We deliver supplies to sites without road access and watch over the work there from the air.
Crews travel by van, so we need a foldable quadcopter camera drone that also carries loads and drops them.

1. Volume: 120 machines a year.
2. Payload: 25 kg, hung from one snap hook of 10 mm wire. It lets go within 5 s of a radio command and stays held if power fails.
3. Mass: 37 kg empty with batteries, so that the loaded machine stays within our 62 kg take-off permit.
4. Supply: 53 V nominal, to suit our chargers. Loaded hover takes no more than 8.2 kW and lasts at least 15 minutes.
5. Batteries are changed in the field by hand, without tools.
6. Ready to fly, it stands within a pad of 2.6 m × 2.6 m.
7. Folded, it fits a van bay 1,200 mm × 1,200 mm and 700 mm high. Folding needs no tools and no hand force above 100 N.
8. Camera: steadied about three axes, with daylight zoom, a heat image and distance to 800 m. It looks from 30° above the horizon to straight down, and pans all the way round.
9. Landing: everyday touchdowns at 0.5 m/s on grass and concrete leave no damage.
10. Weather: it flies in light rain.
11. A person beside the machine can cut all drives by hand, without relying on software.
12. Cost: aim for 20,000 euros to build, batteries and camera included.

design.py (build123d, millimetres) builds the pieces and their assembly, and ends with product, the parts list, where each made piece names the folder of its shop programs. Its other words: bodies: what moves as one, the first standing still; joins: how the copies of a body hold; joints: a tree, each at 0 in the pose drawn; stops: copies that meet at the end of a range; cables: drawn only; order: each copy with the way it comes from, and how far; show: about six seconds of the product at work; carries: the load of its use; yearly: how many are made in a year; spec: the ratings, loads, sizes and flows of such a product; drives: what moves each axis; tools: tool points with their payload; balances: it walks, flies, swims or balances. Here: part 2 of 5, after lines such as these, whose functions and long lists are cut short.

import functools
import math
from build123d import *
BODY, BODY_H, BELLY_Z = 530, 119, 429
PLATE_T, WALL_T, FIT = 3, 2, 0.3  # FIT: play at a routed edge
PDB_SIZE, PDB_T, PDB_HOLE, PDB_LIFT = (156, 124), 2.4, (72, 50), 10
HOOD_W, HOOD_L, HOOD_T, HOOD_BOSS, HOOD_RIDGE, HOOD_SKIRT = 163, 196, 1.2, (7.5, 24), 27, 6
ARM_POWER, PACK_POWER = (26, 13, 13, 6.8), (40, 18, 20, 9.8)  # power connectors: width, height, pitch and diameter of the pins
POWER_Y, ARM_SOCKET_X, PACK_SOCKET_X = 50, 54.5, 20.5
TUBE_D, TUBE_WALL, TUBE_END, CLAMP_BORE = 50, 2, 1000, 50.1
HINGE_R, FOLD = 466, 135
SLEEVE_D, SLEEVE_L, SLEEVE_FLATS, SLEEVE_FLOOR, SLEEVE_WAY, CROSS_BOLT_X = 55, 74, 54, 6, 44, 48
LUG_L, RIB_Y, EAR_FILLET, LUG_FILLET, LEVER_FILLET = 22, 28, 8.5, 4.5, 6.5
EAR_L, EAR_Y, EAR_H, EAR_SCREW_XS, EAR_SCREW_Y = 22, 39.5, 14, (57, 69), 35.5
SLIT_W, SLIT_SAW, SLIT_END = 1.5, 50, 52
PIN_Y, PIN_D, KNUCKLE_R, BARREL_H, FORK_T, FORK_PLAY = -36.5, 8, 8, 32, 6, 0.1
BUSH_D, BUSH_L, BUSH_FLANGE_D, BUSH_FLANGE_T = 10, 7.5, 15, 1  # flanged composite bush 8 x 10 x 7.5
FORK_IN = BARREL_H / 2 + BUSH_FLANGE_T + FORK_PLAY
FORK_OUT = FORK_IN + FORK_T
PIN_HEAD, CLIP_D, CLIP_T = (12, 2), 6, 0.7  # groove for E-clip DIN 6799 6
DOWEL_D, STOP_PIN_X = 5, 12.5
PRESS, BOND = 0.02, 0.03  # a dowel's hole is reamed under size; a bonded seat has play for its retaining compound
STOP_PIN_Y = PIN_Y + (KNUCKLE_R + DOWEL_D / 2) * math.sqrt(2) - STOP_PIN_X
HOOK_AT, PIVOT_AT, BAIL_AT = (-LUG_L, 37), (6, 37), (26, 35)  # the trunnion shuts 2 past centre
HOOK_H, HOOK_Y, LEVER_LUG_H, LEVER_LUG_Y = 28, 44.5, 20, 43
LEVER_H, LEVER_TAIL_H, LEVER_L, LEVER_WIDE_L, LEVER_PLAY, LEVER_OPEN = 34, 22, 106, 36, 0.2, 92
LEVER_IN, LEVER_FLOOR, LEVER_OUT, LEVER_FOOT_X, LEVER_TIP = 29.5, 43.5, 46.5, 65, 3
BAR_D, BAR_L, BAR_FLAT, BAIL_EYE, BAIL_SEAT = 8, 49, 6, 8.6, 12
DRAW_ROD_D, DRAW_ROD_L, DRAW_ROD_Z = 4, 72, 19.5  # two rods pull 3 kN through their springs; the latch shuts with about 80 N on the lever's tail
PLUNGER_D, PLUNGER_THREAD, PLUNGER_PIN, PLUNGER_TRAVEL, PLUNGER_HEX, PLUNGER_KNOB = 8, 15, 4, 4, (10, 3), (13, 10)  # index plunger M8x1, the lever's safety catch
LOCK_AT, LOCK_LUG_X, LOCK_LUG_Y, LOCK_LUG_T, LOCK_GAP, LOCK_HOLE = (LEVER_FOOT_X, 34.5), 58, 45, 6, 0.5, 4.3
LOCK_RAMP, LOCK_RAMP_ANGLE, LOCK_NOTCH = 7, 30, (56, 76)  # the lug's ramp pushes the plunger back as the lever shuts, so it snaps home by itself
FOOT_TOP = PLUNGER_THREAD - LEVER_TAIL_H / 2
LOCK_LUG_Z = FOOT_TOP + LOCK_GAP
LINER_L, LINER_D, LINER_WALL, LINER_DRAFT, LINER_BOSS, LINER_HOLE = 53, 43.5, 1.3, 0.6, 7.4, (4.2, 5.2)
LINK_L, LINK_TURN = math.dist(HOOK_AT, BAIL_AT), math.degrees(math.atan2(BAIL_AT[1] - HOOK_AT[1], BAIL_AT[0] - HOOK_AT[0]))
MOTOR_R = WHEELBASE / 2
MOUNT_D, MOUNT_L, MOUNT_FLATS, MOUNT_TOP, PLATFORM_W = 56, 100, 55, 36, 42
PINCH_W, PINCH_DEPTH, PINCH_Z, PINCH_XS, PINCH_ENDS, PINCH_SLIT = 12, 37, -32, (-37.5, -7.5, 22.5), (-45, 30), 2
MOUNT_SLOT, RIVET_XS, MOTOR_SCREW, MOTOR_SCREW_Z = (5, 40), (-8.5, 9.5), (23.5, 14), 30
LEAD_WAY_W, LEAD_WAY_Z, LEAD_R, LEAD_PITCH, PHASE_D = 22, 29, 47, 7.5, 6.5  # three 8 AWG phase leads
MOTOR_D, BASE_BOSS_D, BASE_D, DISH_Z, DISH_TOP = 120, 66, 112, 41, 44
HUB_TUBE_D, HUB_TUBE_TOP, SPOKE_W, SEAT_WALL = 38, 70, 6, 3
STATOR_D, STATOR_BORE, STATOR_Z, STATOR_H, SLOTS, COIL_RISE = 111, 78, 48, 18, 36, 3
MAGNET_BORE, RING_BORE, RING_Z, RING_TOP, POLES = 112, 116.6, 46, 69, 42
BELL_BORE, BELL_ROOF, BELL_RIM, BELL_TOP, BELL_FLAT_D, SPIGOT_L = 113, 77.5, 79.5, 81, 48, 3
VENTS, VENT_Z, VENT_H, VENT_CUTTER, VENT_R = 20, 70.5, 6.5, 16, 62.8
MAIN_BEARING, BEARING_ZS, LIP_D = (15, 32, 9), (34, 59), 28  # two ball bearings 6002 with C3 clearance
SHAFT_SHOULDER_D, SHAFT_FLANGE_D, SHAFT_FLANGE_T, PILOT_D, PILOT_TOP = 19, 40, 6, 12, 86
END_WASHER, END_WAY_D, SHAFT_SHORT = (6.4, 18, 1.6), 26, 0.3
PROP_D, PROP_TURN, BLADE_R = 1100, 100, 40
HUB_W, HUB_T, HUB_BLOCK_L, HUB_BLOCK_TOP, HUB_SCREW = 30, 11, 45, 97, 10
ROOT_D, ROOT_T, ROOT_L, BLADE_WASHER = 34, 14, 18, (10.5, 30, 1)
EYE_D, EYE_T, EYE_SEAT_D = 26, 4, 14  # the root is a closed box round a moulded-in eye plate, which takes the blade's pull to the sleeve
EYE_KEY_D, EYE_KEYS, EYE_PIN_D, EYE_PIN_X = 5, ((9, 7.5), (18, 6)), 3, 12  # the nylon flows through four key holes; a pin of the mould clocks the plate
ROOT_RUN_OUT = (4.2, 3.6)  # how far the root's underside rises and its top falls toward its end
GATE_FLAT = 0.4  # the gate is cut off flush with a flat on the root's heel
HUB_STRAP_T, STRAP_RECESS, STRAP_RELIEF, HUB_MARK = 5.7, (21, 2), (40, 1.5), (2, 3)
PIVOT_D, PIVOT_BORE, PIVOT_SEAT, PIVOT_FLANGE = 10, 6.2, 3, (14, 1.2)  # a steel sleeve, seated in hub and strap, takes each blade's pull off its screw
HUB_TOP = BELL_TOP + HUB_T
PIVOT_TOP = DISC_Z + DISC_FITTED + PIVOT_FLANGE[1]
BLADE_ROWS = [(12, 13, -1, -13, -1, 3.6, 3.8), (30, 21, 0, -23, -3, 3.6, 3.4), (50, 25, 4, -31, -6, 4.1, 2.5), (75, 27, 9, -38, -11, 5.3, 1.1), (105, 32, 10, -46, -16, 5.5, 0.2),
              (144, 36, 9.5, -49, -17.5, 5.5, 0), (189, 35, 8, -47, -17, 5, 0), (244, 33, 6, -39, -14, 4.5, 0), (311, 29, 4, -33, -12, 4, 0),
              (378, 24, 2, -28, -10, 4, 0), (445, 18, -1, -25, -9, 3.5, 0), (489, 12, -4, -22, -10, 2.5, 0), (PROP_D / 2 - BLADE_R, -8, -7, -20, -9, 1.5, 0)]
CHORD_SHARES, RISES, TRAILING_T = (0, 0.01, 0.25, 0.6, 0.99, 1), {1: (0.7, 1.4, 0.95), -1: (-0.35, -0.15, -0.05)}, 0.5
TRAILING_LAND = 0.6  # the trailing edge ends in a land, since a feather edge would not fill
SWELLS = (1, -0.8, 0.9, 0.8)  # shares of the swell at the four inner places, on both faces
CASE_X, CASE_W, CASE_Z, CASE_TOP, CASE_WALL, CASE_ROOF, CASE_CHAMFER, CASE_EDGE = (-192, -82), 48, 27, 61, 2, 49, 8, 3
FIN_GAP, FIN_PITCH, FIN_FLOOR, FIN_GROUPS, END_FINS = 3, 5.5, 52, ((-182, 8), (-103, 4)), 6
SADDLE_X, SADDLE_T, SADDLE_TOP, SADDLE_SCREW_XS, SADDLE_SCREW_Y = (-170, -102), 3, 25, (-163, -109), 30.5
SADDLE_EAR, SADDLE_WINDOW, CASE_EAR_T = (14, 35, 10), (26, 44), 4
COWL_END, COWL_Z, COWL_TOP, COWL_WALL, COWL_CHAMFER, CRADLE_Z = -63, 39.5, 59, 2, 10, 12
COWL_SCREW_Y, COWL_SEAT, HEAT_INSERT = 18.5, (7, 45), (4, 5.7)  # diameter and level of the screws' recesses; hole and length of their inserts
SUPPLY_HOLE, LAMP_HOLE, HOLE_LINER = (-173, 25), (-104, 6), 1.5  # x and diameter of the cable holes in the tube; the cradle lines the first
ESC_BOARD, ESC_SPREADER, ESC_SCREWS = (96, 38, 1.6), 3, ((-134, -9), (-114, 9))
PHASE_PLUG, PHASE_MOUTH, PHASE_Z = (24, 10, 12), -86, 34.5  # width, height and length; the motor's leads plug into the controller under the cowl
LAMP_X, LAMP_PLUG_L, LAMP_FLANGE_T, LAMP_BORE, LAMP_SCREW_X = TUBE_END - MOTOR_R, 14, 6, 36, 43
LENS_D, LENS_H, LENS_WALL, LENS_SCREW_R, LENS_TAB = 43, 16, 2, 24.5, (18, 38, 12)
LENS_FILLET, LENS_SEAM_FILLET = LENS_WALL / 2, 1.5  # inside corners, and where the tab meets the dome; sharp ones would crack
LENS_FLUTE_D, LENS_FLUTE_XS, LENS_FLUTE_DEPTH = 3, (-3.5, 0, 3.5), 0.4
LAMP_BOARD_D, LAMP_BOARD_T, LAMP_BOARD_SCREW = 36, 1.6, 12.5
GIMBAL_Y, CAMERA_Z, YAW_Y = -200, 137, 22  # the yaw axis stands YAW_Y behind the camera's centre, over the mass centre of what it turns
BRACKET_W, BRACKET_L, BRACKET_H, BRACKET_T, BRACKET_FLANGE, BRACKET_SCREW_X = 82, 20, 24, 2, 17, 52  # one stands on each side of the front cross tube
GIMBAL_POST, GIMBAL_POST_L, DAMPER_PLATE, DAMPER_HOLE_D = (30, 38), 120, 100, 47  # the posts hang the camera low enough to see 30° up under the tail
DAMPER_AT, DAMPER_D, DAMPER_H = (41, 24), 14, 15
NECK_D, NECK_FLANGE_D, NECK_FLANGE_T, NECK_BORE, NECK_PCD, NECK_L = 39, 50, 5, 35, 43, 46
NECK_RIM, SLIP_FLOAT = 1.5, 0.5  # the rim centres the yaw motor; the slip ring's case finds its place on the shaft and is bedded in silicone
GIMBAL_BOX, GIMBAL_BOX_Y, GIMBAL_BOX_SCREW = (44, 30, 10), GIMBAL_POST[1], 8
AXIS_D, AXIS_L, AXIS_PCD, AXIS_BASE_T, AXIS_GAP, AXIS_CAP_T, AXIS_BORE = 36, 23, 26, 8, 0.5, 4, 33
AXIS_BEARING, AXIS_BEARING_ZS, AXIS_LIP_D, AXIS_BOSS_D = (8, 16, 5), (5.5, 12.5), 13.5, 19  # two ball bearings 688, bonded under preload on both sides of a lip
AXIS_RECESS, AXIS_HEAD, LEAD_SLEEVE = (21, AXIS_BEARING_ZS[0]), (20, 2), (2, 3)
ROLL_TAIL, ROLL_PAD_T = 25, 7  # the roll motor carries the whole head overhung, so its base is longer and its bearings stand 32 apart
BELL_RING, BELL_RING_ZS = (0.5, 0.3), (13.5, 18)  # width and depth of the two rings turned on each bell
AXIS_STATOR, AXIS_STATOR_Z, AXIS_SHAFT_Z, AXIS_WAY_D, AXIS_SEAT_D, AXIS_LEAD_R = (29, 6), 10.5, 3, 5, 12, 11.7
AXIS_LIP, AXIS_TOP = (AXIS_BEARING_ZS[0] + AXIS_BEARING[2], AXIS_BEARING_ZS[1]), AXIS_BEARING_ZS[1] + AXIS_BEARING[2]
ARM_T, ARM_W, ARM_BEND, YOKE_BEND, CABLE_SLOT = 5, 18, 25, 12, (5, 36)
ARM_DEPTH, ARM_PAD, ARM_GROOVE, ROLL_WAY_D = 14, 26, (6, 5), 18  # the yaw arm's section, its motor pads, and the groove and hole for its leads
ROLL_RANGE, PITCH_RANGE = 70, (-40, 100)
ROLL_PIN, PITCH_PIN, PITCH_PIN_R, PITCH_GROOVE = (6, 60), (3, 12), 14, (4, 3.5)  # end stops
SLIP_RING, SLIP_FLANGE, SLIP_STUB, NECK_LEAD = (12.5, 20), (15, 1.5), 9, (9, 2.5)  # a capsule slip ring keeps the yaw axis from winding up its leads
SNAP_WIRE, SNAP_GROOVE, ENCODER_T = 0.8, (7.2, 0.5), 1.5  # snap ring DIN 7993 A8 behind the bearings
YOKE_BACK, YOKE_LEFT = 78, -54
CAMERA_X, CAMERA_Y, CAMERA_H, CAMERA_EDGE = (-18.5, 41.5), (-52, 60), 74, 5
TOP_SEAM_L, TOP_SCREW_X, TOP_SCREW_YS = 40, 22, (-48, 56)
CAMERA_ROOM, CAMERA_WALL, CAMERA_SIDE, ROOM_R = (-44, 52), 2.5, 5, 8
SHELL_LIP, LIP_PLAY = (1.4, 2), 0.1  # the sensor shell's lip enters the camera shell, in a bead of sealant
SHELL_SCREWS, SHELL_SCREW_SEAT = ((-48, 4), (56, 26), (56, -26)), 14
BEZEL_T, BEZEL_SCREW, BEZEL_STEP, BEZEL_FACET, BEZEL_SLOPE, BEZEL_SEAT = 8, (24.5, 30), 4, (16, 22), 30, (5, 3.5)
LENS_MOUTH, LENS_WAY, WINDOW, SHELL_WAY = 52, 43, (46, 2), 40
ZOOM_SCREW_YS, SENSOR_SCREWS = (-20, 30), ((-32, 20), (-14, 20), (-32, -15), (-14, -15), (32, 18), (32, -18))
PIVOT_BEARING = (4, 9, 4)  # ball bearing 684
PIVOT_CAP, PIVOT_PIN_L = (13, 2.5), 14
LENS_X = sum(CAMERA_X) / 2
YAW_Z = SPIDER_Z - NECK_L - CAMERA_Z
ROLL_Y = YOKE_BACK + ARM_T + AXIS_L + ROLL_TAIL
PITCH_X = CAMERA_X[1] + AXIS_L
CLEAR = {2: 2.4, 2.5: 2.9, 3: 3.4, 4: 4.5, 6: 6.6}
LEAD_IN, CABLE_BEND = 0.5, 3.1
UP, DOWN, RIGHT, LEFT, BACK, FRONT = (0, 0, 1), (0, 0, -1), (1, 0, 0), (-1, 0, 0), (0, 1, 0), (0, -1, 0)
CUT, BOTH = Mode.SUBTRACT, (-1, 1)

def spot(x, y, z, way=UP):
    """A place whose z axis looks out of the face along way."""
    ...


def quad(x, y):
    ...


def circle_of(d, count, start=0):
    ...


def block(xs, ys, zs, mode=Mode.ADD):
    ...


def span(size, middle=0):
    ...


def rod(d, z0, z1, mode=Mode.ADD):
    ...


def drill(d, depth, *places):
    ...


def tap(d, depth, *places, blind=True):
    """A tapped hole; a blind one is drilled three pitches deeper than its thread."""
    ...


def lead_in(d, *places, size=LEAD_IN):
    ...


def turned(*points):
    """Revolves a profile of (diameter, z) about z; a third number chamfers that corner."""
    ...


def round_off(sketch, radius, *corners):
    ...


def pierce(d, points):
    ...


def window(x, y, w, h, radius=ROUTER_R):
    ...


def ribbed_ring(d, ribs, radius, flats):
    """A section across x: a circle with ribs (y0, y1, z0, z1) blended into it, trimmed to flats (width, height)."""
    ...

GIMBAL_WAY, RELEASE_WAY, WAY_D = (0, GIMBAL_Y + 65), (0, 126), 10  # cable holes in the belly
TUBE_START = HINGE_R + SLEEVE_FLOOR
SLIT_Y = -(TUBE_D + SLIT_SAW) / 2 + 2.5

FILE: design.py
def hinge_half(way, lugs, plan, ribs=()):
    """A slit sleeve that lies along way * x from the joint face: lugs are its ribs near that face, ribs those toward its mouth, plan their outline from above."""
    flats = (BODY, SLEEVE_FLATS)
    with BuildPart() as half:
        extrude(ribbed_ring(SLEEVE_D, lugs, LUG_FILLET, flats).moved(Pos(-way * KNUCKLE_R, 0, 0)), LUG_L + KNUCKLE_R, dir=(way, 0, 0))
        extrude(ribbed_ring(SLEEVE_D, [(-EAR_Y, 0, *span(EAR_H)), *ribs], EAR_FILLET, flats).moved(Pos(way * LUG_L, 0, 0)), SLEEVE_L - LUG_L, dir=(way, 0, 0))
        with BuildSketch() as outline:
            ear = way * (SLEEVE_L - EAR_L)
            Polygon((0, -RIB_Y - 0.5), (0, RIB_Y), (way * SLEEVE_L, RIB_Y), (way * SLEEVE_L, -EAR_Y), (ear, -EAR_Y), (ear, -RIB_Y), (way * LUG_L, -RIB_Y), align=None)
            round_off(outline, EAR_FILLET, (ear, -RIB_Y))
            round_off(outline, 2, (ear, -EAR_Y))
            with Locations((0, PIN_Y)):
                Circle(KNUCKLE_R)
            add(plan)
            round_off(outline, EAR_FILLET, (way * LUG_L, -RIB_Y))
        extrude(amount=SLEEVE_D, both=True, mode=Mode.INTERSECT)
        mouth = spot(way * SLEEVE_L, 0, 0, (way, 0, 0))
        drill(SLEEVE_WAY, SLEEVE_L, mouth)
        drill(CLAMP_BORE, SLEEVE_L - SLEEVE_FLOOR, mouth)
        lead_in(CLAMP_BORE, mouth)
        with BuildSketch(), Locations((way * (SLIT_END + SLEEVE_L), SLIT_Y)):
            SlotCenterToCenter(2 * SLEEVE_L, SLIT_SAW)
        extrude(amount=SLIT_W / 2, both=True, mode=CUT)
        for x in EAR_SCREW_XS:
            tap(3, EAR_H, (way * x, -EAR_SCREW_Y, EAR_H / 2), blind=False)
            drill(CLEAR[3], EAR_H / 2, (way * x, -EAR_SCREW_Y, EAR_H / 2))
        drill(4.2, SLEEVE_D, (way * CROSS_BOLT_X, 0, SLEEVE_D / 2))
    return half.part


def make_hinge_root_half():
    with BuildSketch() as plan:
        flank = PIN_Y - KNUCKLE_R  # the fork's stop pin meets this face when the arm is folded
        Polygon((0, -RIB_Y), (-LUG_L, -RIB_Y), (-LUG_L / 2, flank), (0, flank), align=None)
        Polygon((0, RIB_Y), (0, LEVER_IN), (5 - LUG_L, HOOK_Y), (-LUG_L, HOOK_Y), (-LUG_L, RIB_Y), align=None)
    with BuildPart() as half:
        add(hinge_half(-1, [(flank, 0, *span(BARREL_H)), (0, HOOK_Y, *span(HOOK_H))], plan.sketch))
        drill(BUSH_D, BARREL_H, (0, PIN_Y, BARREL_H / 2))
        lead_in(BUSH_D, (0, PIN_Y, BARREL_H / 2))
        drill(BAIL_SEAT, HOOK_H, Pos(*HOOK_AT) * Rot(0, 0, LINK_TURN) * Pos((BAR_D - BAIL_SEAT) / 2, 0, HOOK_H / 2))  # seat of the hook bar
    return half.part


def make_hinge_arm_half():
    with BuildSketch() as plan:
        flank = PIN_Y - KNUCKLE_R
        Polygon((0, -RIB_Y), (0, flank), (LUG_L - 8, flank), (LUG_L, -RIB_Y), align=None)
        Polygon((0, 0), (SLEEVE_L, 0), (SLEEVE_L, LOCK_LUG_Y), (LOCK_LUG_X, LOCK_LUG_Y), (LOCK_LUG_X, RIB_Y), (LUG_L, RIB_Y), (10, LEVER_LUG_Y), (0, LEVER_LUG_Y), align=None)
        round_off(plan, PIVOT_AT[0], (0, LEVER_LUG_Y))
        round_off(plan, LEVER_FILLET, (LUG_L, RIB_Y))
        round_off(plan, EAR_FILLET, (LOCK_LUG_X, RIB_Y))
        round_off(plan, 2, (LOCK_LUG_X, LOCK_LUG_Y))
    with BuildPart() as half:
        add(hinge_half(1, [(flank, 0, side * FORK_IN, side * FORK_OUT) for side in BOTH] + [(0, LEVER_LUG_Y, *span(LEVER_LUG_H))], plan.sketch,
                       [(0, LOCK_LUG_Y, LOCK_LUG_Z, LOCK_LUG_Z + LOCK_LUG_T)]))
        block((CROSS_BOLT_X, SLEEVE_L), (RIB_Y, LOCK_LUG_Y), (LOCK_LUG_Z - LOCK_LUG_T, LOCK_LUG_Z), CUT)  # the lever's foot passes under the lock's lug
        with BuildSketch(Plane.YZ.offset(CROSS_BOLT_X)):
            Polygon((LOCK_LUG_Y - LOCK_RAMP, LOCK_LUG_Z), (LOCK_LUG_Y, LOCK_LUG_Z), (LOCK_LUG_Y, LOCK_LUG_Z + LOCK_RAMP * math.tan(math.radians(LOCK_RAMP_ANGLE))), align=None)
        extrude(amount=SLEEVE_L, mode=CUT)
        drill(LOCK_HOLE, 2 * LOCK_LUG_T, (*LOCK_AT, LOCK_LUG_Z + 2 * LOCK_LUG_T))
        drill(PIN_D, 2 * FORK_OUT, (0, PIN_Y, FORK_OUT))
        lead_in(PIN_D, (0, PIN_Y, FORK_OUT))
        drill(DOWEL_D - PRESS, 2 * FORK_OUT, (STOP_PIN_X, STOP_PIN_Y, FORK_OUT))
        drill(DOWEL_D + 0.1, LEVER_LUG_H, (*PIVOT_AT, LEVER_LUG_H / 2))
    return half.part


CLIP_Z = -2 * FORK_OUT - 0.1


def make_hinge_pin():
    shank, groove = PIN_D - 0.04, CLIP_Z - CLIP_T - 0.1
    with BuildPart() as pin:
        turned((0, PIN_HEAD[1]), (PIN_HEAD[0], PIN_HEAD[1], LEAD_IN), (PIN_HEAD[0], 0), (shank, 0), (shank, CLIP_Z), (CLIP_D, CLIP_Z), (CLIP_D, groove),
               (shank, groove), (shank, groove - 2, LEAD_IN), (0, groove - 2))
    return pin.part


LEVER_POCKET_END, LEVER_STEP = BAIL_AT[0] + 6, (LEVER_H - LEVER_TAIL_H) / 2


def make_latch_lever():
    nose, tail = PIVOT_AT[0] - (PIVOT_AT[1] - LEVER_IN), LEVER_OUT - 7
    with BuildPart() as lever:
        with BuildSketch() as plan:
            inside = [(LEVER_WIDE_L + 8, tail), (LEVER_FOOT_X - 9, tail), (LEVER_FOOT_X + 9, tail), (LEVER_L - 12, tail)]
            Polygon((nose, LEVER_IN), (LEVER_WIDE_L, LEVER_IN), *inside[:2], (LEVER_FOOT_X - 6, RIB_Y), (LEVER_FOOT_X + 6, RIB_Y), *inside[2:],
                    (LEVER_L, LEVER_OUT - 4), (LEVER_L, LEVER_OUT), (LEVER_L - 12, tail + 4), (LEVER_WIDE_L + 8, LEVER_OUT), (nose, LEVER_OUT), align=None)
            round_off(plan, LEVER_FILLET, *inside, (LEVER_L - 12, tail + 4))
            round_off(plan, PIVOT_AT[1] - LEVER_IN, (nose, LEVER_IN), (nose, LEVER_OUT))
        extrude(amount=LEVER_H / 2, both=True)
        with BuildSketch(Plane.XZ):
            edge = [(nose, LEVER_H / 2), (LEVER_WIDE_L, LEVER_H / 2), (LEVER_WIDE_L + LEVER_STEP, LEVER_TAIL_H / 2), (LEVER_L - LEVER_TIP, LEVER_TAIL_H / 2), (LEVER_L, LEVER_TAIL_H / 2 - LEVER_TIP)]
            Polygon(*edge, *[(x, -z) for x, z in edge[::-1]], align=None)
        extrude(amount=-LEVER_OUT, mode=Mode.INTERSECT)
        with BuildSketch(Plane.XZ):
            RectangleRounded(2 * LEVER_POCKET_END, LEVER_LUG_H + 2 * LEVER_PLAY, LUG_FILLET)
        extrude(amount=-LEVER_FLOOR, mode=CUT)
        block(span(34, LEVER_FOOT_X), (0, tail), (FOOT_TOP, LEVER_H), CUT)
        block(LOCK_NOTCH, (0, LEVER_OUT), (FOOT_TOP, LEVER_H), CUT)  # for the lock's lug
        tap(PLUNGER_D, PLUNGER_THREAD, (*LOCK_AT, FOOT_TOP), blind=False)
        drill(DOWEL_D - PRESS, LEVER_H, (*PIVOT_AT, LEVER_H / 2))
        drill(BAIL_EYE, LEVER_H, (BAIL_AT[0] + (BAIL_EYE - BAR_D) / 2, BAIL_AT[1], LEVER_H / 2))  # a loose eye; the trunnion is drawn against its near side
    return lever.part


DRAW_HOLES = [spot(BAR_D / 2, 0, side * DRAW_ROD_Z, RIGHT) for side in BOTH]
BAR_ROUND_L = HOOK_H + 1


def make_hook_bar():
    with BuildPart() as bar:
        rod(BAR_D, *span(BAR_L))
        for x, z in quad(1, 1):  # flats for the springs and the setting nuts
            block((x * BAR_FLAT / 2, x * BAR_D), span(BAR_D), (z * BAR_ROUND_L / 2, z * BAR_L), CUT)
        drill(DRAW_ROD_D + 0.2, BAR_D, *DRAW_HOLES)
    return bar.part


def make_trunnion():
    with BuildPart() as bar:
        rod(BAR_D, *span(BAR_L))
        tap(DRAW_ROD_D, BAR_D, *DRAW_HOLES, blind=False)
    return bar.part


def make_lead_liner():
    """Lines a tube's end, z from the joint face: it hides the cross bolt and the bore's edge from the leads, and keeps them on the side of the hinge pin."""
    outer, inner, slope = LINER_D / 2, LINER_D / 2 - LINER_WALL, math.tan(math.radians(LINER_DRAFT))
    with BuildPart() as liner:
        with BuildSketch(Plane.XZ) as profile:
            swells = [(0, FIT), (slope * CROSS_BOLT_X, CROSS_BOLT_X), (slope * (2 * CROSS_BOLT_X - LINER_L), LINER_L)]
            Polygon(*[(outer + swell, z) for swell, z in swells], *[(inner - swell, z) for swell, z in swells[::-1]], align=None)
            round_off(profile, 1, (inner, FIT), (inner, LINER_L))
        revolve(axis=Axis.Z)
        with Locations(spot(0, 0, CROSS_BOLT_X, BACK)):
            rod(LINER_BOSS, *span(LINER_D - LINER_WALL))
            Cone(*[d / 2 for d in LINER_HOLE], TUBE_D, mode=CUT)
    return liner.part


def make_arm_tube():
    """Drawn with x from the motor's axis."""
    with BuildPart() as tube:
        with BuildSketch(Plane.YZ.offset(LAMP_X)):
            Circle(TUBE_D / 2)
            Circle(TUBE_D / 2 - TUBE_WALL, mode=CUT)
        extrude(amount=TUBE_START - TUBE_END)
        drill(4.2, TUBE_D, (HINGE_R + CROSS_BOLT_X - MOTOR_R, 0, TUBE_D / 2))
        for x, d in (SUPPLY_HOLE, LAMP_HOLE):
            drill(d, TUBE_D / 2, (x, 0, TUBE_D / 2))
        drill(CLEAR[3], TUBE_D, spot(LAMP_SCREW_X, TUBE_D / 2, 0, BACK))
    return tube.part


# ================================================================ pods
LEAD_NOTCH_R = STATOR_BORE / 2 + 2.5


def mount_section():
    return ribbed_ring(MOUNT_D, [(*span(PLATFORM_W), 0, MOUNT_TOP), (*span(PINCH_W), -PINCH_DEPTH, 0)], 2, (MOUNT_FLATS, BODY))


def make_pod_mount():
    with BuildPart() as mount:
        extrude(mount_section(), MOUNT_L / 2, both=True)
        drill(CLAMP_BORE, MOUNT_L, spot(-MOUNT_L / 2, 0, 0, LEFT))
        lead_in(CLAMP_BORE, spot(-MOUNT_L / 2, 0, 0, LEFT))
        with BuildSketch(Plane.XZ) as side:
            for end, way in zip(PINCH_ENDS, BOTH):  # the pinch flange runs out toward both ends
                root = (end + way * 4, -MOUNT_D / 2 - 1)
                Polygon((end, -PINCH_DEPTH - 1), root, (way * MOUNT_L, root[1]), (way * MOUNT_L, -PINCH_DEPTH - 1), align=None)
                round_off(side, LUG_FILLET, root)
            with Locations(*[(way * MOTOR_SCREW[0], 0) for way in BOTH]):
                SlotOverall(MOUNT_SLOT[1], MOUNT_SLOT[0], rotation=90)
        extrude(amount=MOUNT_D, both=True, mode=CUT)
        block(span(MOUNT_L), span(PINCH_SLIT), (-PINCH_DEPTH, 0), CUT)
        tap(4, PINCH_W, *[spot(x, PINCH_W / 2, PINCH_Z, BACK) for x in PINCH_XS], blind=False)
        drill(CLEAR[4], PINCH_W / 2, *[spot(x, -PINCH_W / 2, PINCH_Z, FRONT) for x in PINCH_XS])
        drill(3, MOUNT_D, *[spot(x, MOUNT_D / 2, 0, BACK) for x in RIVET_XS])
        drill(CLEAR[3], MOUNT_D, spot(LAMP_SCREW_X, MOUNT_D / 2, 0, BACK))
        drill(MAIN_BEARING[1] + 0.1, MOUNT_TOP - BEARING_ZS[0], (0, 0, MOUNT_TOP))  # the motor's lower bearing is its pilot
        drill(END_WAY_D, MOUNT_TOP, (0, 0, MOUNT_TOP))
        drill(CLEAR[4], MOUNT_TOP, *[(x, y, MOUNT_TOP) for x, y in quad(*MOTOR_SCREW)])
        drill(8, MOTOR_SCREW_Z + PINCH_DEPTH, *[(x, y, MOTOR_SCREW_Z) for x, y in quad(*MOTOR_SCREW)])  # heads, and the key's way from below
        with BuildSketch(Plane.XY.offset(LEAD_WAY_Z)), Locations((-MOUNT_L / 2, 0)):
            RectangleRounded(2 * (MOUNT_L / 2 - LEAD_NOTCH_R), LEAD_WAY_W, LUG_FILLET)
        extrude(amount=MOUNT_TOP, mode=CUT)
    return mount.part


STATOR_TOP, LIP_Z = STATOR_Z + STATOR_H, BEARING_ZS[1] + MAIN_BEARING[2]


def make_motor_base():
    seat, bore = STATOR_BORE - 0.05, MAIN_BEARING[1] + BOND  # the outer rings slide in and are bonded; only the turning rings are tight
    with BuildPart() as base:
        turned((bore, MOUNT_TOP, LEAD_IN), (BASE_BOSS_D, MOUNT_TOP, LEAD_IN), (BASE_BOSS_D, DISH_Z), (BASE_D, DISH_Z, LEAD_IN), (BASE_D, DISH_TOP, LEAD_IN),
               (STATOR_BORE + 4, DISH_TOP), (STATOR_BORE + 4, STATOR_Z), (seat, STATOR_Z), (seat, STATOR_TOP, LEAD_IN), (HUB_TUBE_D, STATOR_TOP),
               (HUB_TUBE_D, HUB_TUBE_TOP, LEAD_IN), (LIP_D, HUB_TUBE_TOP), (LIP_D, LIP_Z), (bore, LIP_Z))
        with BuildSketch(Plane.XY.offset(DISH_TOP)) as pockets:  # between four spokes
            Circle(STATOR_BORE / 2 - SEAT_WALL)
            Circle(HUB_TUBE_D / 2 + 0.5, mode=CUT)
            with PolarLocations(0, 2, angular_range=180):
                Rectangle(STATOR_BORE, SPOKE_W, mode=CUT)
            fillet(pockets.vertices(), LUG_FILLET)
        extrude(amount=HUB_TUBE_TOP, mode=CUT)
        with BuildSketch(Plane.XY.offset(DISH_Z)), Locations((-BASE_D / 2, 0)):  # for the phase leads
            RectangleRounded(BASE_D - 2 * LEAD_NOTCH_R, LEAD_WAY_W + 2, 3.5)
        extrude(amount=DISH_TOP - DISH_Z, mode=CUT)
        tap(4, DISH_TOP - MOUNT_TOP, *[(x, y, DISH_TOP) for x, y in quad(*MOTOR_SCREW)], blind=False)
    return base.part


def make_rotor_ring():
    with BuildPart() as ring:
        turned((RING_BORE, RING_Z, 0.3), (MOTOR_D, RING_Z, 0.3), (MOTOR_D, RING_TOP, 0.3), (RING_BORE, RING_TOP, 0.3))
    return ring.part


def make_motor_bell():
    spigot = RING_BORE - 0.05
    with BuildPart() as bell:
        turned((BELL_BORE, RING_TOP - SPIGOT_L), (spigot, RING_TOP - SPIGOT_L, LEAD_IN), (spigot, RING_TOP), (MOTOR_D, RING_TOP), (MOTOR_D, BELL_RIM, 1),
               (BELL_FLAT_D, BELL_TOP), (PILOT_D, BELL_TOP), (PILOT_D, BELL_ROOF, LEAD_IN), (BELL_BORE, BELL_ROOF))
        with PolarLocations(VENT_R, VENTS):
            rod(VENT_CUTTER, VENT_Z, VENT_Z + VENT_H, CUT)
        drill(CLEAR[4], BELL_TOP - BELL_ROOF, *[(x, y, BELL_TOP) for x, y in quad(HUB_SCREW, HUB_SCREW)])
        drill(CLEAR[6], BELL_TOP - BELL_ROOF, *[(side * BLADE_R, 0, BELL_TOP) for side in BOTH])  # for the blade bolts' tips
    return bell.part


def make_motor_shaft():
    end, flange, pilot = BEARING_ZS[0] + SHAFT_SHORT, BELL_ROOF - SHAFT_FLANGE_T, PILOT_D - 0.03
    journal = MAIN_BEARING[0] + 0.01  # m5
    with BuildPart() as shaft:
        turned((0, end), (journal, end, LEAD_IN), (journal, LIP_Z), (SHAFT_SHOULDER_D, LIP_Z), (SHAFT_SHOULDER_D, flange), (SHAFT_FLANGE_D, flange, LEAD_IN),
               (SHAFT_FLANGE_D, BELL_ROOF, LEAD_IN), (pilot, BELL_ROOF), (pilot, PILOT_TOP, LEAD_IN), (0, PILOT_TOP))
        tap(6, 13, spot(0, 0, end, DOWN))
        tap(4, SHAFT_FLANGE_T, *[(x, y, BELL_ROOF) for x, y in quad(HUB_SCREW, HUB_SCREW)], blind=False)
    return shaft.part


def bearing_spacer(bore, outside):
    low, high = BEARING_ZS[0] + MAIN_BEARING[2], BEARING_ZS[1]
    with BuildPart() as spacer:
        turned((bore, low, 0.3), (outside, low, 0.3), (outside, high, 0.3), (bore, high, 0.3))
    return spacer.part


def make_inner_spacer():
    return bearing_spacer(MAIN_BEARING[0] + 0.1, SHAFT_SHOULDER_D)


def make_outer_spacer():
    return bearing_spacer(LIP_D, MAIN_BEARING[1] - 0.1)


def make_hub():
    with BuildPart() as hub:
        with BuildSketch(Plane.XY.offset(BELL_TOP)):
            RectangleRounded(2 * BLADE_R + HUB_W, HUB_W, 10)
        extrude(amount=HUB_T)
        block(span(HUB_BLOCK_L), span(HUB_W), (HUB_TOP, HUB_BLOCK_TOP))
        drill(PILOT_D, HUB_BLOCK_TOP - BELL_TOP, (0, 0, HUB_BLOCK_TOP))
        lead_in(PILOT_D, spot(0, 0, BELL_TOP, DOWN))
        drill(CLEAR[4], HUB_BLOCK_TOP - BELL_TOP, *[(x, y, HUB_BLOCK_TOP) for x, y in quad(HUB_SCREW, HUB_SCREW)])
        tap(6, HUB_T, *[(side * BLADE_R, 0, HUB_TOP) for side in BOTH], blind=False)
        drill(PIVOT_D, PIVOT_SEAT, *[(side * BLADE_R, 0, HUB_TOP) for side in BOTH])
        lead_in(PIVOT_D, *[(side * BLADE_R, 0, HUB_TOP) for side in BOTH])
        drill(*HUB_MARK, *[spot(0, side * HUB_W / 2, BELL_TOP + HUB_MARK[0], (0, side, 0)) for side in BOTH])
    return hub.part


def make_blade_sleeve():
    shank, neck = PIVOT_D - 0.03, PIVOT_TOP - PIVOT_FLANGE[1]
    with BuildPart() as sleeve:
        turned((PIVOT_BORE, HUB_TOP - PIVOT_SEAT), (shank, HUB_TOP - PIVOT_SEAT, 0.3), (shank, neck), (PIVOT_FLANGE[0], neck), (PIVOT_FLANGE[0], PIVOT_TOP, 0.3), (PIVOT_BORE, PIVOT_TOP))
    return sleeve.part


def make_hub_strap():
    with BuildPart() as strap:
        with BuildSketch():
            SlotCenterToCenter(2 * BLADE_R, HUB_W - 4)
            pierce(PIVOT_D, [(side * BLADE_R, 0) for side in BOTH])
        extrude(amount=HUB_STRAP_T)
        with BuildSketch(Plane.XY.offset(HUB_STRAP_T)):
            SlotCenterToCenter(2 * BLADE_R, STRAP_RECESS[0])
        extrude(amount=-STRAP_RECESS[1], mode=CUT)
        block(span(STRAP_RELIEF[0]), span(HUB_W), (0, STRAP_RELIEF[1]), CUT)
    return strap.part


def aerofoil(row, hand, face):
    """The upper (1) or lower (-1) curve of one section, from its leading to its trailing edge."""
    x, lead_y, lead_z, trail_y, trail_z, thick, swell = row
    rises = (0, *(rise + face * share * swell for rise, share in zip((*(thick * r for r in RISES[face]), face * TRAILING_T), SWELLS)), face * TRAILING_LAND / 2)
    return Edge.make_bezier(*[(x, hand * (lead_y + s * (trail_y - lead_y)), lead_z + s * (trail_z - lead_z) + rise) for s, rise in zip(CHORD_SHARES, rises)])


def blade_section(row, hand):
    lower, upper = (aerofoil(row, hand, face) for face in BOTH)
    return Wire([lower, upper, Edge.make_line(upper @ 1, lower @ 1)])


def make_blade_eye():
    with BuildPart() as eye:
        with BuildSketch():
            with Locations((ROOT_L / 2, 0)):
                SlotCenterToCenter(ROOT_L, EYE_D)
            pierce(PIVOT_D, [(0, 0)])
            pierce(EYE_KEY_D, [(x, side * y) for x, y in EYE_KEYS for side in BOTH])
            pierce(EYE_PIN_D, [(EYE_PIN_X, 0)])
        extrude(amount=EYE_T / 2, both=True)
    return eye.part

def blade(hand):
    with BuildPart() as wing:
        with BuildSketch(), Locations((ROOT_L / 2, 0)):
            SlotCenterToCenter(ROOT_L, ROOT_D)
            with Locations((GATE_FLAT, 0)):
                Rectangle(ROOT_L + ROOT_D, 2 * ROOT_D, mode=Mode.INTERSECT)
        extrude(amount=ROOT_T / 2, both=True, taper=1)
        with BuildSketch(Plane.XZ):  # the root's end runs out into the shank without a step
            for side, drop in zip(BOTH, ROOT_RUN_OUT):
                Polygon(*[(ROOT_L + k * ROOT_D / 2, side * (ROOT_T / 2 - k * drop)) for k in (0, 2)], (ROOT_L + ROOT_D, side * ROOT_T), (ROOT_L, side * ROOT_T), align=None)
        extrude(amount=ROOT_D, both=True, mode=CUT)
        add(Solid.make_loft([blade_section(row, hand) for row in BLADE_ROWS]))
        add(make_blade_eye(), mode=CUT)
        rod(EYE_SEAT_D, *span(ROOT_T), CUT)  # the mould's pins hold the eye plate between their shoulders
        drill(EYE_PIN_D, (ROOT_T + EYE_T) / 2, spot(EYE_PIN_X, 0, -ROOT_T / 2, DOWN))
    return wing.part


def make_blade_ccw():  # diagonal rotors share a hand and neighbours differ, or it could not hold its heading
    return blade(1)


def make_blade_cw():
    return blade(-1)


SADDLE_SCREWS = [(x, side * SADDLE_SCREW_Y) for x in SADDLE_SCREW_XS for side in BOTH]
FIN_XS = [first + k * FIN_PITCH for first, count in FIN_GROUPS for k in range(count)]
END_FIN_YS = [(k - (END_FINS - 1) / 2) * FIN_PITCH for k in range(END_FINS)]
CASE_MID, CASE_L = sum(CASE_X) / 2, CASE_X[1] - CASE_X[0]
PHASE_NOTCH_W, PHASE_NOTCH_TOP = PHASE_PLUG[0] + 1, LEAD_WAY_Z + 12
COWL_X = (CASE_X[1] + FIT, COWL_END)
COWL_SCREWS = [(sum(COWL_X) / 2, side * COWL_SCREW_Y) for side in BOTH]


def make_controller_case():
    with BuildPart() as case:
        block(CASE_X, span(CASE_W), (CASE_Z, CASE_TOP))
        chamfer(case.edges().filter_by(Axis.X).group_by(Axis.Z)[-1], CASE_CHAMFER)
        with BuildSketch(Plane.XY.offset(CASE_Z)), Locations((CASE_MID, 0)):
            RectangleRounded(CASE_L, CASE_W, CASE_EDGE)
        extrude(amount=CASE_TOP, mode=Mode.INTERSECT)
        with BuildSketch(Plane.XY.offset(CASE_Z)) as ears:
            with Locations((CASE_MID, 0)):
                RectangleRounded(CASE_L, CASE_W, CASE_EDGE)
            with Locations(*[(x, 0) for x in SADDLE_SCREW_XS]):
                SlotCenterToCenter(2 * SADDLE_SCREW_Y, 9, rotation=90)
            round_off(ears, LUG_FILLET, *[(x + a * 4.5, b * CASE_W / 2) for x in SADDLE_SCREW_XS for a in BOTH for b in BOTH])
            pierce(CLEAR[3], SADDLE_SCREWS)
        extrude(amount=CASE_EAR_T)
        for x in FIN_XS:
            block(span(FIN_GAP, x), span(CASE_W), (FIN_FLOOR, CASE_TOP), CUT)
        for y in END_FIN_YS:
            block((CASE_X[0], FIN_XS[0]), span(FIN_GAP, y), (FIN_FLOOR, CASE_TOP), CUT)
        with BuildSketch(Plane.XY.offset(CASE_Z)), Locations((CASE_MID, 0)):
            RectangleRounded(CASE_L - 2 * CASE_WALL, CASE_W - 2 * CASE_WALL, LUG_FILLET)
        extrude(amount=CASE_ROOF - CASE_Z, mode=CUT)
        block(span(4 * CASE_WALL, CASE_X[1]), span(PHASE_NOTCH_W), (CASE_Z, PHASE_NOTCH_TOP), CUT)
        tap(3, 7, *[spot(x, y, CASE_ROOF, DOWN) for x, y in ESC_SCREWS])
    return case.part


def make_cradle():
    """Shuts the controller's case from below, seats it on the tube, and leads the phases along an open trough to the motor."""
    trough = (COWL_END, -MOUNT_L / 2 - 0.5)
    with BuildPart() as cradle:
        block((CASE_X[0], COWL_X[0]), span(CASE_W), (CRADLE_Z, CASE_Z))
        fillet(cradle.edges().filter_by(Axis.Z).group_by(Axis.X)[0], CASE_EDGE)
        block(COWL_X, span(CASE_W), (CRADLE_Z, COWL_Z))
        block(trough, span(PLATFORM_W), (CRADLE_Z + 4, COWL_Z))
        with BuildSketch(Plane.XY.offset(CASE_Z)), Locations((CASE_MID, 0)):
            RectangleRounded(CASE_L - 2 * CASE_WALL - 0.5, CASE_W - 2 * CASE_WALL - 0.5, LUG_FILLET)
            RectangleRounded(CASE_L - 2 * CASE_WALL - 4, CASE_W - 2 * CASE_WALL - 4, LUG_FILLET - 2, mode=CUT)
        extrude(amount=1.5)
        block((COWL_X[0], trough[1]), span(PHASE_NOTCH_W), (LEAD_WAY_Z, COWL_Z), CUT)
        drill(HEAT_INSERT[0], HEAT_INSERT[1] + 1.5, *[(x, y, COWL_Z) for x, y in COWL_SCREWS])
        drill(TUBE_D, MOTOR_R, spot(0, 0, 0, RIGHT))
        with Locations((SUPPLY_HOLE[0], 0, 0)):
            rod(SUPPLY_HOLE[1] - 2 * FIT, TUBE_D / 2 - 3 * TUBE_WALL, CASE_Z)
            rod(SUPPLY_HOLE[1] - 2 * (FIT + HOLE_LINER), 0, CASE_Z, CUT)
        drill(LAMP_HOLE[1], CASE_Z, (LAMP_HOLE[0], 0, CASE_Z))
    return cradle.part


def make_cowl():
    """Covers the phase plug, between the controller's case and the motor."""
    with BuildPart() as cowl:
        block(COWL_X, span(CASE_W), (COWL_Z, COWL_TOP))
        chamfer(cowl.edges().filter_by(Axis.X).group_by(Axis.Z)[-1], COWL_CHAMFER)
        fillet(cowl.edges().filter_by(Axis.X).group_by(Axis.Z)[-1], COWL_CHAMFER / 2)
        block((COWL_X[0], COWL_END - COWL_WALL), span(PHASE_NOTCH_W), (COWL_Z, COWL_TOP - COWL_WALL), CUT)
        drill(COWL_SEAT[0], COWL_TOP - COWL_SEAT[1], *[(x, y, COWL_TOP) for x, y in COWL_SCREWS])
        drill(CLEAR[3], COWL_TOP - COWL_Z, *[(x, y, COWL_TOP) for x, y in COWL_SCREWS])
    return cowl.part


def saddle_section():
    _, reach, height = SADDLE_EAR
    with BuildSketch(Plane.YZ, mode=Mode.PRIVATE) as section:
        with Locations((0, TUBE_D / 2)):
            SlotCenterToCenter(TUBE_D, TUBE_D + 2 * SADDLE_T, rotation=90)
        with Locations((0, SADDLE_TOP - height / 2)):
            Rectangle(2 * reach, height)
        with Locations((0, SADDLE_TOP + TUBE_D)):
            Rectangle(2 * TUBE_D, 2 * TUBE_D, mode=CUT)
        with Locations((0, TUBE_D / 2)):
            SlotCenterToCenter(TUBE_D, TUBE_D, rotation=90, mode=CUT)
        fillet([v for v in section.vertices() if v.Y > 1], 0.5)
    return section.sketch


def make_controller_saddle():
    middle, length = sum(SADDLE_X) / 2, SADDLE_X[1] - SADDLE_X[0]
    with BuildPart() as saddle:
        extrude(saddle_section().moved(Pos(middle, 0, 0)), length / 2, both=True)
        with BuildSketch(), Locations(*[(middle, side * (TUBE_D / 2 + SADDLE_T + 10)) for side in BOTH]):
            RectangleRounded(length - 2 * SADDLE_EAR[0], 20, LUG_FILLET)
        extrude(amount=SADDLE_TOP, mode=CUT)
        with BuildSketch(Plane.XZ), Locations((middle, -SADDLE_WINDOW[1] / 2 + 14)):
            SlotOverall(SADDLE_WINDOW[1] - 14, SADDLE_WINDOW[0], rotation=90)
        extrude(amount=TUBE_D, both=True, mode=CUT)
        tap(3, SADDLE_EAR[2], *[(x, y, SADDLE_TOP) for x, y in SADDLE_SCREWS], blind=False)
    return saddle.part


LENS_SCREWS = circle_of(2 * LENS_SCREW_R, 3, 90)


def make_lamp_base():
    """z runs outward from the tube's end, y is up."""
    plug = TUBE_D - 2 * TUBE_WALL - 0.2
    with BuildPart() as base:
        turned((LAMP_BORE, -LAMP_PLUG_L), (plug, -LAMP_PLUG_L, LEAD_IN), (plug, 0), (MOUNT_D, 0), (MOUNT_D, LAMP_FLANGE_T, LEAD_IN), (6, LAMP_FLANGE_T), (6, 2), (LAMP_BORE, 2))
        tap(3, 7, *[spot(side * plug / 2, 0, LAMP_SCREW_X - LAMP_X, (side, 0, 0)) for side in BOTH], blind=False)
        tap(2, LAMP_FLANGE_T, *[(x, y, LAMP_FLANGE_T) for x, y in LENS_SCREWS], blind=False)
        tap(2, LAMP_FLANGE_T, *[(side * LAMP_BOARD_SCREW, 0, LAMP_FLANGE_T) for side in BOTH], blind=False)
    return base.part


def lens_form(wall):
    """The lens's outside with its flange (wall 0), or the room in it."""
    radius, (width, reach, height), blend = LENS_D / 2 - wall, LENS_TAB, LENS_FILLET + LENS_WALL
    with BuildPart() as form:
        with BuildSketch(), Locations((0, -reach / 2)):
            RectangleRounded(width - 2 * wall, reach - 2 * wall, 6 - wall)  # the downward light; open behind, it drains the lamp
        extrude(amount=height - wall, taper=2)
        fillet(form.edges().group_by(Axis.Z)[-1], blend - wall)
        with BuildSketch(Plane.XZ) as profile:
            Polygon((0, 0), (radius, 0), (radius - 1, LENS_H - wall), (0, LENS_H - wall), align=None)
            round_off(profile, LENS_H - 4 - wall, (radius - 1, LENS_H - wall))
            if wall:  # the room's mouth flares into the flange's seat
                Rectangle(MOUNT_D / 2, wall, align=(Align.MIN, Align.MAX))
                round_off(profile, blend, (radius, 0))
        revolve(axis=Axis.Z)
        if not wall:
            fillet(form.edges(Select.NEW).filter_by_position(Axis.Z, LENS_WALL, LENS_H), LENS_SEAM_FILLET)
            with BuildSketch():
                Circle(MOUNT_D / 2)
            extrude(amount=LENS_WALL, taper=2)
            fillet(form.edges(Select.NEW).filter_by_position(Axis.Z, *span(LENS_FILLET, LENS_WALL)), LENS_FILLET)
            with Locations(*[spot(x, -reach, height + LENS_FLUTE_D / 2 - LENS_FLUTE_DEPTH, BACK) for x in LENS_FLUTE_XS]):  # flutes spread its light
                rod(LENS_FLUTE_D, 0, reach - LENS_D / 2 - 1, CUT)
    return form.part


def make_lamp_lens():
    with BuildPart() as lens:
        add(lens_form(0))
        add(lens_form(LENS_WALL), mode=CUT)
        drill(CLEAR[2], LENS_WALL, *[(x, y, LENS_WALL) for x, y in LENS_SCREWS])
    return lens.part


def make_lamp_board():
    with BuildPart() as board:
        with BuildSketch():
            Circle(LAMP_BOARD_D / 2)
            pierce(2.2, [(side * LAMP_BOARD_SCREW, 0) for side in BOTH])
        extrude(amount=LAMP_BOARD_T)
    return board.part


ARM_SOCKETS, PACK_SOCKETS = quad(ARM_SOCKET_X, POWER_Y), [(side * PACK_SOCKET_X, POWER_Y) for side in BOTH]
POWER_SOCKETS = [(*p, ARM_POWER) for p in ARM_SOCKETS] + [(*p, PACK_POWER) for p in PACK_SOCKETS]


def make_distribution_board():
    with BuildPart() as board:
        with BuildSketch():
            RectangleRounded(*PDB_SIZE, 4)
            pierce(3.2, quad(*PDB_HOLE))
            for x, y, (_, _, pitch, pin) in POWER_SOCKETS:
                pierce(pin + 0.2, [(x + side * pitch / 2, y) for side in BOTH])
        extrude(amount=PDB_T)
    return board.part


def make_board_hood():
    """Sheds what falls through the tray's holes past the board and its plugs; z = 0 is the board's top."""
    eaves = HOOD_BOSS[1] - 1
    with BuildPart() as hood:
        with BuildSketch(Plane.XZ):
            for wall, mode in ((0, Mode.ADD), (HOOD_T, CUT)):
                edge = [(HOOD_W / 2 - wall, -HOOD_SKIRT), (HOOD_W / 2 - wall, eaves - wall)]
                Polygon(*edge, (0, HOOD_RIDGE - wall), *[(-x, z) for x, z in edge[::-1]], align=None, mode=mode)
        extrude(amount=HOOD_L / 2, both=True)
        with Locations(*quad(*PDB_HOLE)):
            rod(HOOD_BOSS[0], 0, HOOD_BOSS[1])
            rod(CLEAR[3], 0, HOOD_RIDGE, CUT)
    return hood.part


# ================================================================ gimbal
AXIS_HOLES = circle_of(AXIS_PCD, 4, 45)
NECK_HOLES = circle_of(NECK_PCD, 4, 45)


def make_gimbal_bracket():
    """A hat section under the belly; z = 0 is its underside."""
    wall, t = BRACKET_W / 2 - BRACKET_T, BRACKET_T
    with BuildPart() as bracket:
        with BuildSketch(Plane.XZ) as section:
            edge = [(wall + t, 0), (wall + t, BRACKET_H - t), (wall + t + BRACKET_FLANGE, BRACKET_H - t), (wall + t + BRACKET_FLANGE, BRACKET_H), (wall, BRACKET_H), (wall, t)]
            Polygon(*edge, *[(-x, z) for x, z in edge[::-1]], align=None)
            round_off(section, 2 * t, *[(side * x, z) for x, z in (edge[0], edge[4]) for side in BOTH])
            round_off(section, t, *[(side * x, z) for x, z in (edge[1], edge[5]) for side in BOTH])
        extrude(amount=BRACKET_L / 2, both=True)
        drill(CLEAR[3], t, *[(side * BRACKET_SCREW_X, 0, BRACKET_H) for side in BOTH])
        drill(CLEAR[3], t, *[(side * x, 0, t) for x in (GIMBAL_POST[0], GIMBAL_BOX_SCREW) for side in BOTH])
    return bracket.part


def make_damper_plate():
    with BuildPart() as plate:
        with BuildSketch():
            RectangleRounded(DAMPER_PLATE, DAMPER_PLATE, 22)
            pierce(DAMPER_HOLE_D, [(0, 0)])
            pierce(CLEAR[3], quad(*GIMBAL_POST) + quad(*DAMPER_AT))
        extrude(amount=PLATE_T)
    return plate.part


def make_spider_plate():
    with BuildPart() as plate:
        with BuildSketch():
            RectangleRounded(2 * DAMPER_AT[0] + DAMPER_D, 2 * DAMPER_AT[1] + DAMPER_D, DAMPER_D / 2)
            for side in BOTH:
                window(side * (DAMPER_AT[0] + 6), 0, 40, 2 * DAMPER_AT[1] - DAMPER_D - 2, 12)
            pierce(WAY_D, [(0, 0)])
            pierce(CLEAR[3], quad(*DAMPER_AT) + NECK_HOLES)
        extrude(amount=PLATE_T)
    return plate.part


def make_gimbal_neck():
    hole, seat, flange = SLIP_RING[0] + SLIP_FLOAT, AXIS_D + BOND, NECK_L - NECK_FLANGE_T
    with BuildPart() as neck:
        turned((hole, 0), (seat, 0), (seat, -NECK_RIM, 0.3), (NECK_D, -NECK_RIM, LEAD_IN), (NECK_D, flange), (NECK_FLANGE_D, flange), (NECK_FLANGE_D, NECK_L, LEAD_IN),
               (NECK_BORE, NECK_L, LEAD_IN), (NECK_BORE, ARM_T), (hole, ARM_T))
        drill(NECK_LEAD[1], ARM_T, (NECK_LEAD[0], 0, ARM_T))
        drill(CLEAR[2.5], ARM_T, *[(x, y, ARM_T) for x, y in AXIS_HOLES])
        tap(3, NECK_FLANGE_T, *[(x, y, NECK_L) for x, y in NECK_HOLES], blind=False)
    return neck.part


def axis_base(tail):
    """The fixed half of a gimbal motor; z runs toward the bell, and its back lies at -tail."""
    boss, step, seat, floor = AXIS_BOSS_D - 0.05, AXIS_BOSS_D + 1.2, AXIS_BEARING[1] + BOND, AXIS_RECESS[1] - tail
    with BuildPart() as base:
        turned((AXIS_RECESS[0], -tail, 0.3), (AXIS_D, -tail, LEAD_IN), (AXIS_D, AXIS_BASE_T, 0.3), (step, AXIS_BASE_T), (step, AXIS_STATOR_Z), (boss, AXIS_STATOR_Z), (boss, AXIS_TOP, 0.3),
               (seat, AXIS_TOP, 0.3), (seat, AXIS_LIP[1]), (AXIS_LIP_D, AXIS_LIP[1]), (AXIS_LIP_D, AXIS_LIP[0] - tail), (seat, AXIS_LIP[0] - tail), (seat, floor, 0.3), (AXIS_RECESS[0], floor))
        tap(2.5, AXIS_BASE_T, *[spot(x, y, -tail, DOWN) for x, y in AXIS_HOLES], blind=bool(tail))
        drill(LEAD_SLEEVE[1], AXIS_BASE_T + tail, (AXIS_LEAD_R, 0, AXIS_BASE_T))
    return base.part


def make_axis_base():
    return axis_base(0)


def make_roll_base():
    return axis_base(ROLL_TAIL)


def make_axis_bell():
    rim, roof, floor = AXIS_BASE_T + AXIS_GAP, AXIS_L - AXIS_CAP_T, AXIS_L - AXIS_HEAD[1]
    with BuildPart() as bell:
        turned((AXIS_BORE, rim, 0.3), (AXIS_D, rim, 0.3), (AXIS_D, AXIS_L, LEAD_IN), (AXIS_HEAD[0], AXIS_L, 0.3), (AXIS_HEAD[0], floor),
               (AXIS_SEAT_D, floor), (AXIS_SEAT_D, roof, 0.3), (AXIS_BORE, roof))
        with BuildSketch(Plane.XZ), Locations(*[(AXIS_D / 2, z) for z in BELL_RING_ZS]):
            Rectangle(2 * BELL_RING[1], BELL_RING[0])
        revolve(axis=Axis.Z, mode=CUT)
        tap(2.5, AXIS_CAP_T, *[(x, y, AXIS_L) for x, y in AXIS_HOLES], blind=False)
    return bell.part


SNAP_Z = AXIS_BEARING_ZS[0] - SNAP_WIRE / 2


def axis_shaft(tail):
    """Its head is shut in between the bell and the link that is screwed onto it; a snap ring keeps it in its bearings."""
    journal, collar, pilot, head = AXIS_BEARING[0] - 0.02, AXIS_BEARING[0] + 2.5, AXIS_SEAT_D - BOND, AXIS_HEAD[0] - 0.1
    roof, floor = AXIS_L - AXIS_CAP_T, AXIS_L - AXIS_HEAD[1]
    with BuildPart() as shaft:
        turned((AXIS_WAY_D, AXIS_SHAFT_Z - tail), (journal, AXIS_SHAFT_Z - tail, 0.3), (journal, AXIS_TOP), (collar, AXIS_TOP), (collar, roof), (pilot, roof, 0.3), (pilot, floor),
               (head, floor, 0.3), (head, AXIS_L), (AXIS_WAY_D, AXIS_L))
        with Locations((0, 0, SNAP_Z - tail)):
            Torus(SNAP_GROOVE[0] / 2 + SNAP_GROOVE[1], SNAP_GROOVE[1], mode=CUT)
    return shaft.part


def make_axis_shaft():
    return axis_shaft(0)


def make_roll_shaft():
    return axis_shaft(ROLL_TAIL)


def strip_plan(pads, start, end):
    """A face of the yoke: a strip along x with round pads (x, diameter, way of the cable slot)."""
    with BuildSketch(mode=Mode.PRIVATE) as plan:
        with Locations(((start + end) / 2, 0)):
            Rectangle(abs(end - start), ARM_W)
        for x, d, way in pads:
            with Locations((x, 0)):
                Circle(d / 2)
            if way:
                with Locations((x + way * CABLE_SLOT[1] / 2, 0)):
                    SlotCenterToCenter(CABLE_SLOT[1], CABLE_SLOT[0], mode=CUT)
    return plan.sketch


def corner_bend(plane, centre, radius, turn):
    """A quarter bend of the strip, lying in the quadrant that starts at the angle turn."""
    with BuildSketch(plane, mode=Mode.PRIVATE) as section, Locations(centre):
        Circle(radius + ARM_T)
        Circle(radius, mode=CUT)
        Rectangle(2 * radius, 2 * radius, rotation=turn, align=(Align.MIN, Align.MIN), mode=Mode.INTERSECT)
    extrude(section.sketch, ARM_W / 2, both=True)


YAW_ARM_Z = YAW_Z - AXIS_L - ARM_T
ARM_ELBOW = (ROLL_Y - ARM_BEND, YAW_ARM_Z - ARM_BEND)
ROLL_PIN_Z = (ARM_W + ROLL_PIN[0]) / 2 / math.cos(math.radians(ROLL_RANGE))  # the yoke's edge meets it at both ends of the roll


def make_yaw_arm():
    pad, rise = ARM_PAD / 2, ARM_DEPTH - ARM_T
    top, back = YAW_ARM_Z + ARM_DEPTH, ROLL_Y + ARM_DEPTH
    shoulder, ankle = (YAW_Y + AXIS_D / 2 + 3, YAW_ARM_Z + ARM_T), (ROLL_Y + ROLL_PAD_T, pad + 2)
    with BuildPart() as arm:
        with BuildSketch(Plane.YZ) as side:
            Polygon((YAW_Y - pad, YAW_ARM_Z), (ROLL_Y, YAW_ARM_Z), (ROLL_Y, -pad), (ankle[0], -pad), ankle, (back, ankle[1] + back - ankle[0]), (back, top),
                    (shoulder[0] + rise, top), shoulder, (YAW_Y - pad, shoulder[1]), align=None)
            round_off(side, ARM_BEND, (ROLL_Y, YAW_ARM_Z))
            round_off(side, ARM_BEND + ARM_DEPTH, (back, top))
            round_off(side, LEVER_FILLET, shoulder, ankle)
        extrude(amount=ARM_W / 2, both=True)
        block(span(ARM_PAD), span(ARM_PAD, YAW_Y), (YAW_ARM_Z, shoulder[1]))
        block(span(ARM_PAD), (ROLL_Y, ankle[0]), span(ARM_PAD))
        with BuildSketch(Plane.YZ) as groove:
            floor = (back - ARM_GROOVE[1], top - ARM_GROOVE[1])
            Polygon((0, floor[1]), floor, (floor[0], 0), (back + 1, 0), (back + 1, top + 1), (0, top + 1), align=None)
            round_off(groove, ARM_BEND + ARM_DEPTH - ARM_GROOVE[1], floor)
        extrude(amount=ARM_GROOVE[0] / 2, both=True, mode=CUT)
        with BuildSketch(Plane.XY.offset(YAW_ARM_Z)), Locations((0, YAW_Y + CABLE_SLOT[1] / 2)):
            SlotCenterToCenter(CABLE_SLOT[1], ARM_GROOVE[0], rotation=90)
        extrude(amount=ARM_DEPTH, mode=CUT)
        drill(CLEAR[2.5], ARM_T, *[(x, YAW_Y + y, shoulder[1]) for x, y in AXIS_HOLES])
        drill(CLEAR[2.5], ROLL_PAD_T, *[spot(x, ankle[0], z, BACK) for x, z in AXIS_HOLES])
        drill(ROLL_WAY_D, ROLL_PAD_T, spot(0, ankle[0], 0, BACK))
        drill(ROLL_PIN[0] - PRESS, ARM_DEPTH, spot(0, ROLL_Y, ROLL_PIN_Z, FRONT))
    return arm.part


def make_yoke():
    back, right, left = Plane((0, YOKE_BACK, 0), RIGHT, BACK), Plane((PITCH_X, 0, 0), BACK, RIGHT), Plane((YOKE_LEFT, 0, 0), BACK, LEFT)
    with BuildPart() as yoke:
        extrude(back * strip_plan([(0, AXIS_D, 1)], YOKE_LEFT + YOKE_BEND, PITCH_X - YOKE_BEND), ARM_T)
        extrude(right * strip_plan([(0, AXIS_D, 1)], 0, YOKE_BACK - YOKE_BEND), ARM_T)
        extrude(left * strip_plan([(0, ARM_W, 0)], 0, YOKE_BACK - YOKE_BEND), ARM_T)
        corner_bend(Plane.XY, (PITCH_X - YOKE_BEND, YOKE_BACK - YOKE_BEND), YOKE_BEND, 0)
        corner_bend(Plane.XY, (YOKE_LEFT + YOKE_BEND, YOKE_BACK - YOKE_BEND), YOKE_BEND, 90)
        drill(CLEAR[2.5], ARM_T, *[plane.location * Pos(x, y, ARM_T) for plane in (back, right) for x, y in AXIS_HOLES])
        drill(PIVOT_BEARING[0], ARM_T, left.location * Pos(0, 0, ARM_T))
        drill(PITCH_PIN[0] - PRESS, ARM_T, left.location * Pos(PITCH_PIN_R, 0, ARM_T))
    return yoke.part


def make_pivot_pin():
    """A slip fit in the yoke and in the camera's bearing, bonded in both, so that no press force passes through the balls."""
    shank, (cap, height) = PIVOT_BEARING[0] - 0.02, PIVOT_CAP
    with BuildPart() as pin:
        turned((0, -PIVOT_PIN_L), (shank, -PIVOT_PIN_L, LEAD_IN), (shank, 0), (cap, 0), (cap, height, 1), (0, height))
    return pin.part


BEZEL_HOLES = [(LENS_X + x, z) for x, z in quad(*BEZEL_SCREW)]
TOP_SCREWS = [(LENS_X + side * TOP_SCREW_X, y, CAMERA_H / 2) for y in TOP_SCREW_YS for side in BOTH]  # they blank the holes for a sun hood


def camera_room(x0, x1, inset=0, mode=CUT):
    with BuildSketch(Plane.YZ.offset(x0), mode=Mode.PRIVATE) as room, Locations((sum(CAMERA_ROOM) / 2, 0)):
        RectangleRounded(CAMERA_ROOM[1] - CAMERA_ROOM[0] - 2 * inset, CAMERA_H - 2 * (CAMERA_WALL + inset), ROOM_R - inset)
    extrude(room.sketch, x1 - x0, mode=mode)


def make_camera_shell():
    (x0, x1), (front, back) = CAMERA_X, CAMERA_Y
    with BuildPart() as shell:
        block(CAMERA_X, CAMERA_Y, span(CAMERA_H))
        chamfer(shell.edges().filter_by(Axis.Y).group_by(Axis.X)[-1], CAMERA_EDGE - 1)
        camera_room(x0, x1 - CAMERA_SIDE)
        drill(SHELL_WAY, CAMERA_ROOM[0] - front, spot(LENS_X, front, 0, FRONT))
        tap(2.5, 5, *[spot(x, front, z, FRONT) for x, z in BEZEL_HOLES])
        tap(2.5, 7, *[spot(x0, y, z, LEFT) for y, z in SHELL_SCREWS])
        tap(2, 4, *TOP_SCREWS)
        drill(CLEAR[2.5], CAMERA_SIDE, *[spot(x1, y, z, RIGHT) for y, z in AXIS_HOLES])
        drill(AXIS_WAY_D + 1, CAMERA_SIDE, spot(x1, 0, 0, RIGHT))
        drill(CLEAR[2.5], CAMERA_WALL, *[spot(LENS_X, y, -CAMERA_H / 2, DOWN) for y in ZOOM_SCREW_YS])
    return shell.part


SENSOR_ROOM_Y = CAMERA_ROOM[0] + LIP_PLAY + SHELL_LIP[0]
THERMAL_END_Y = SENSOR_ROOM_Y + 2  # the thermal way runs on through the room's round corner
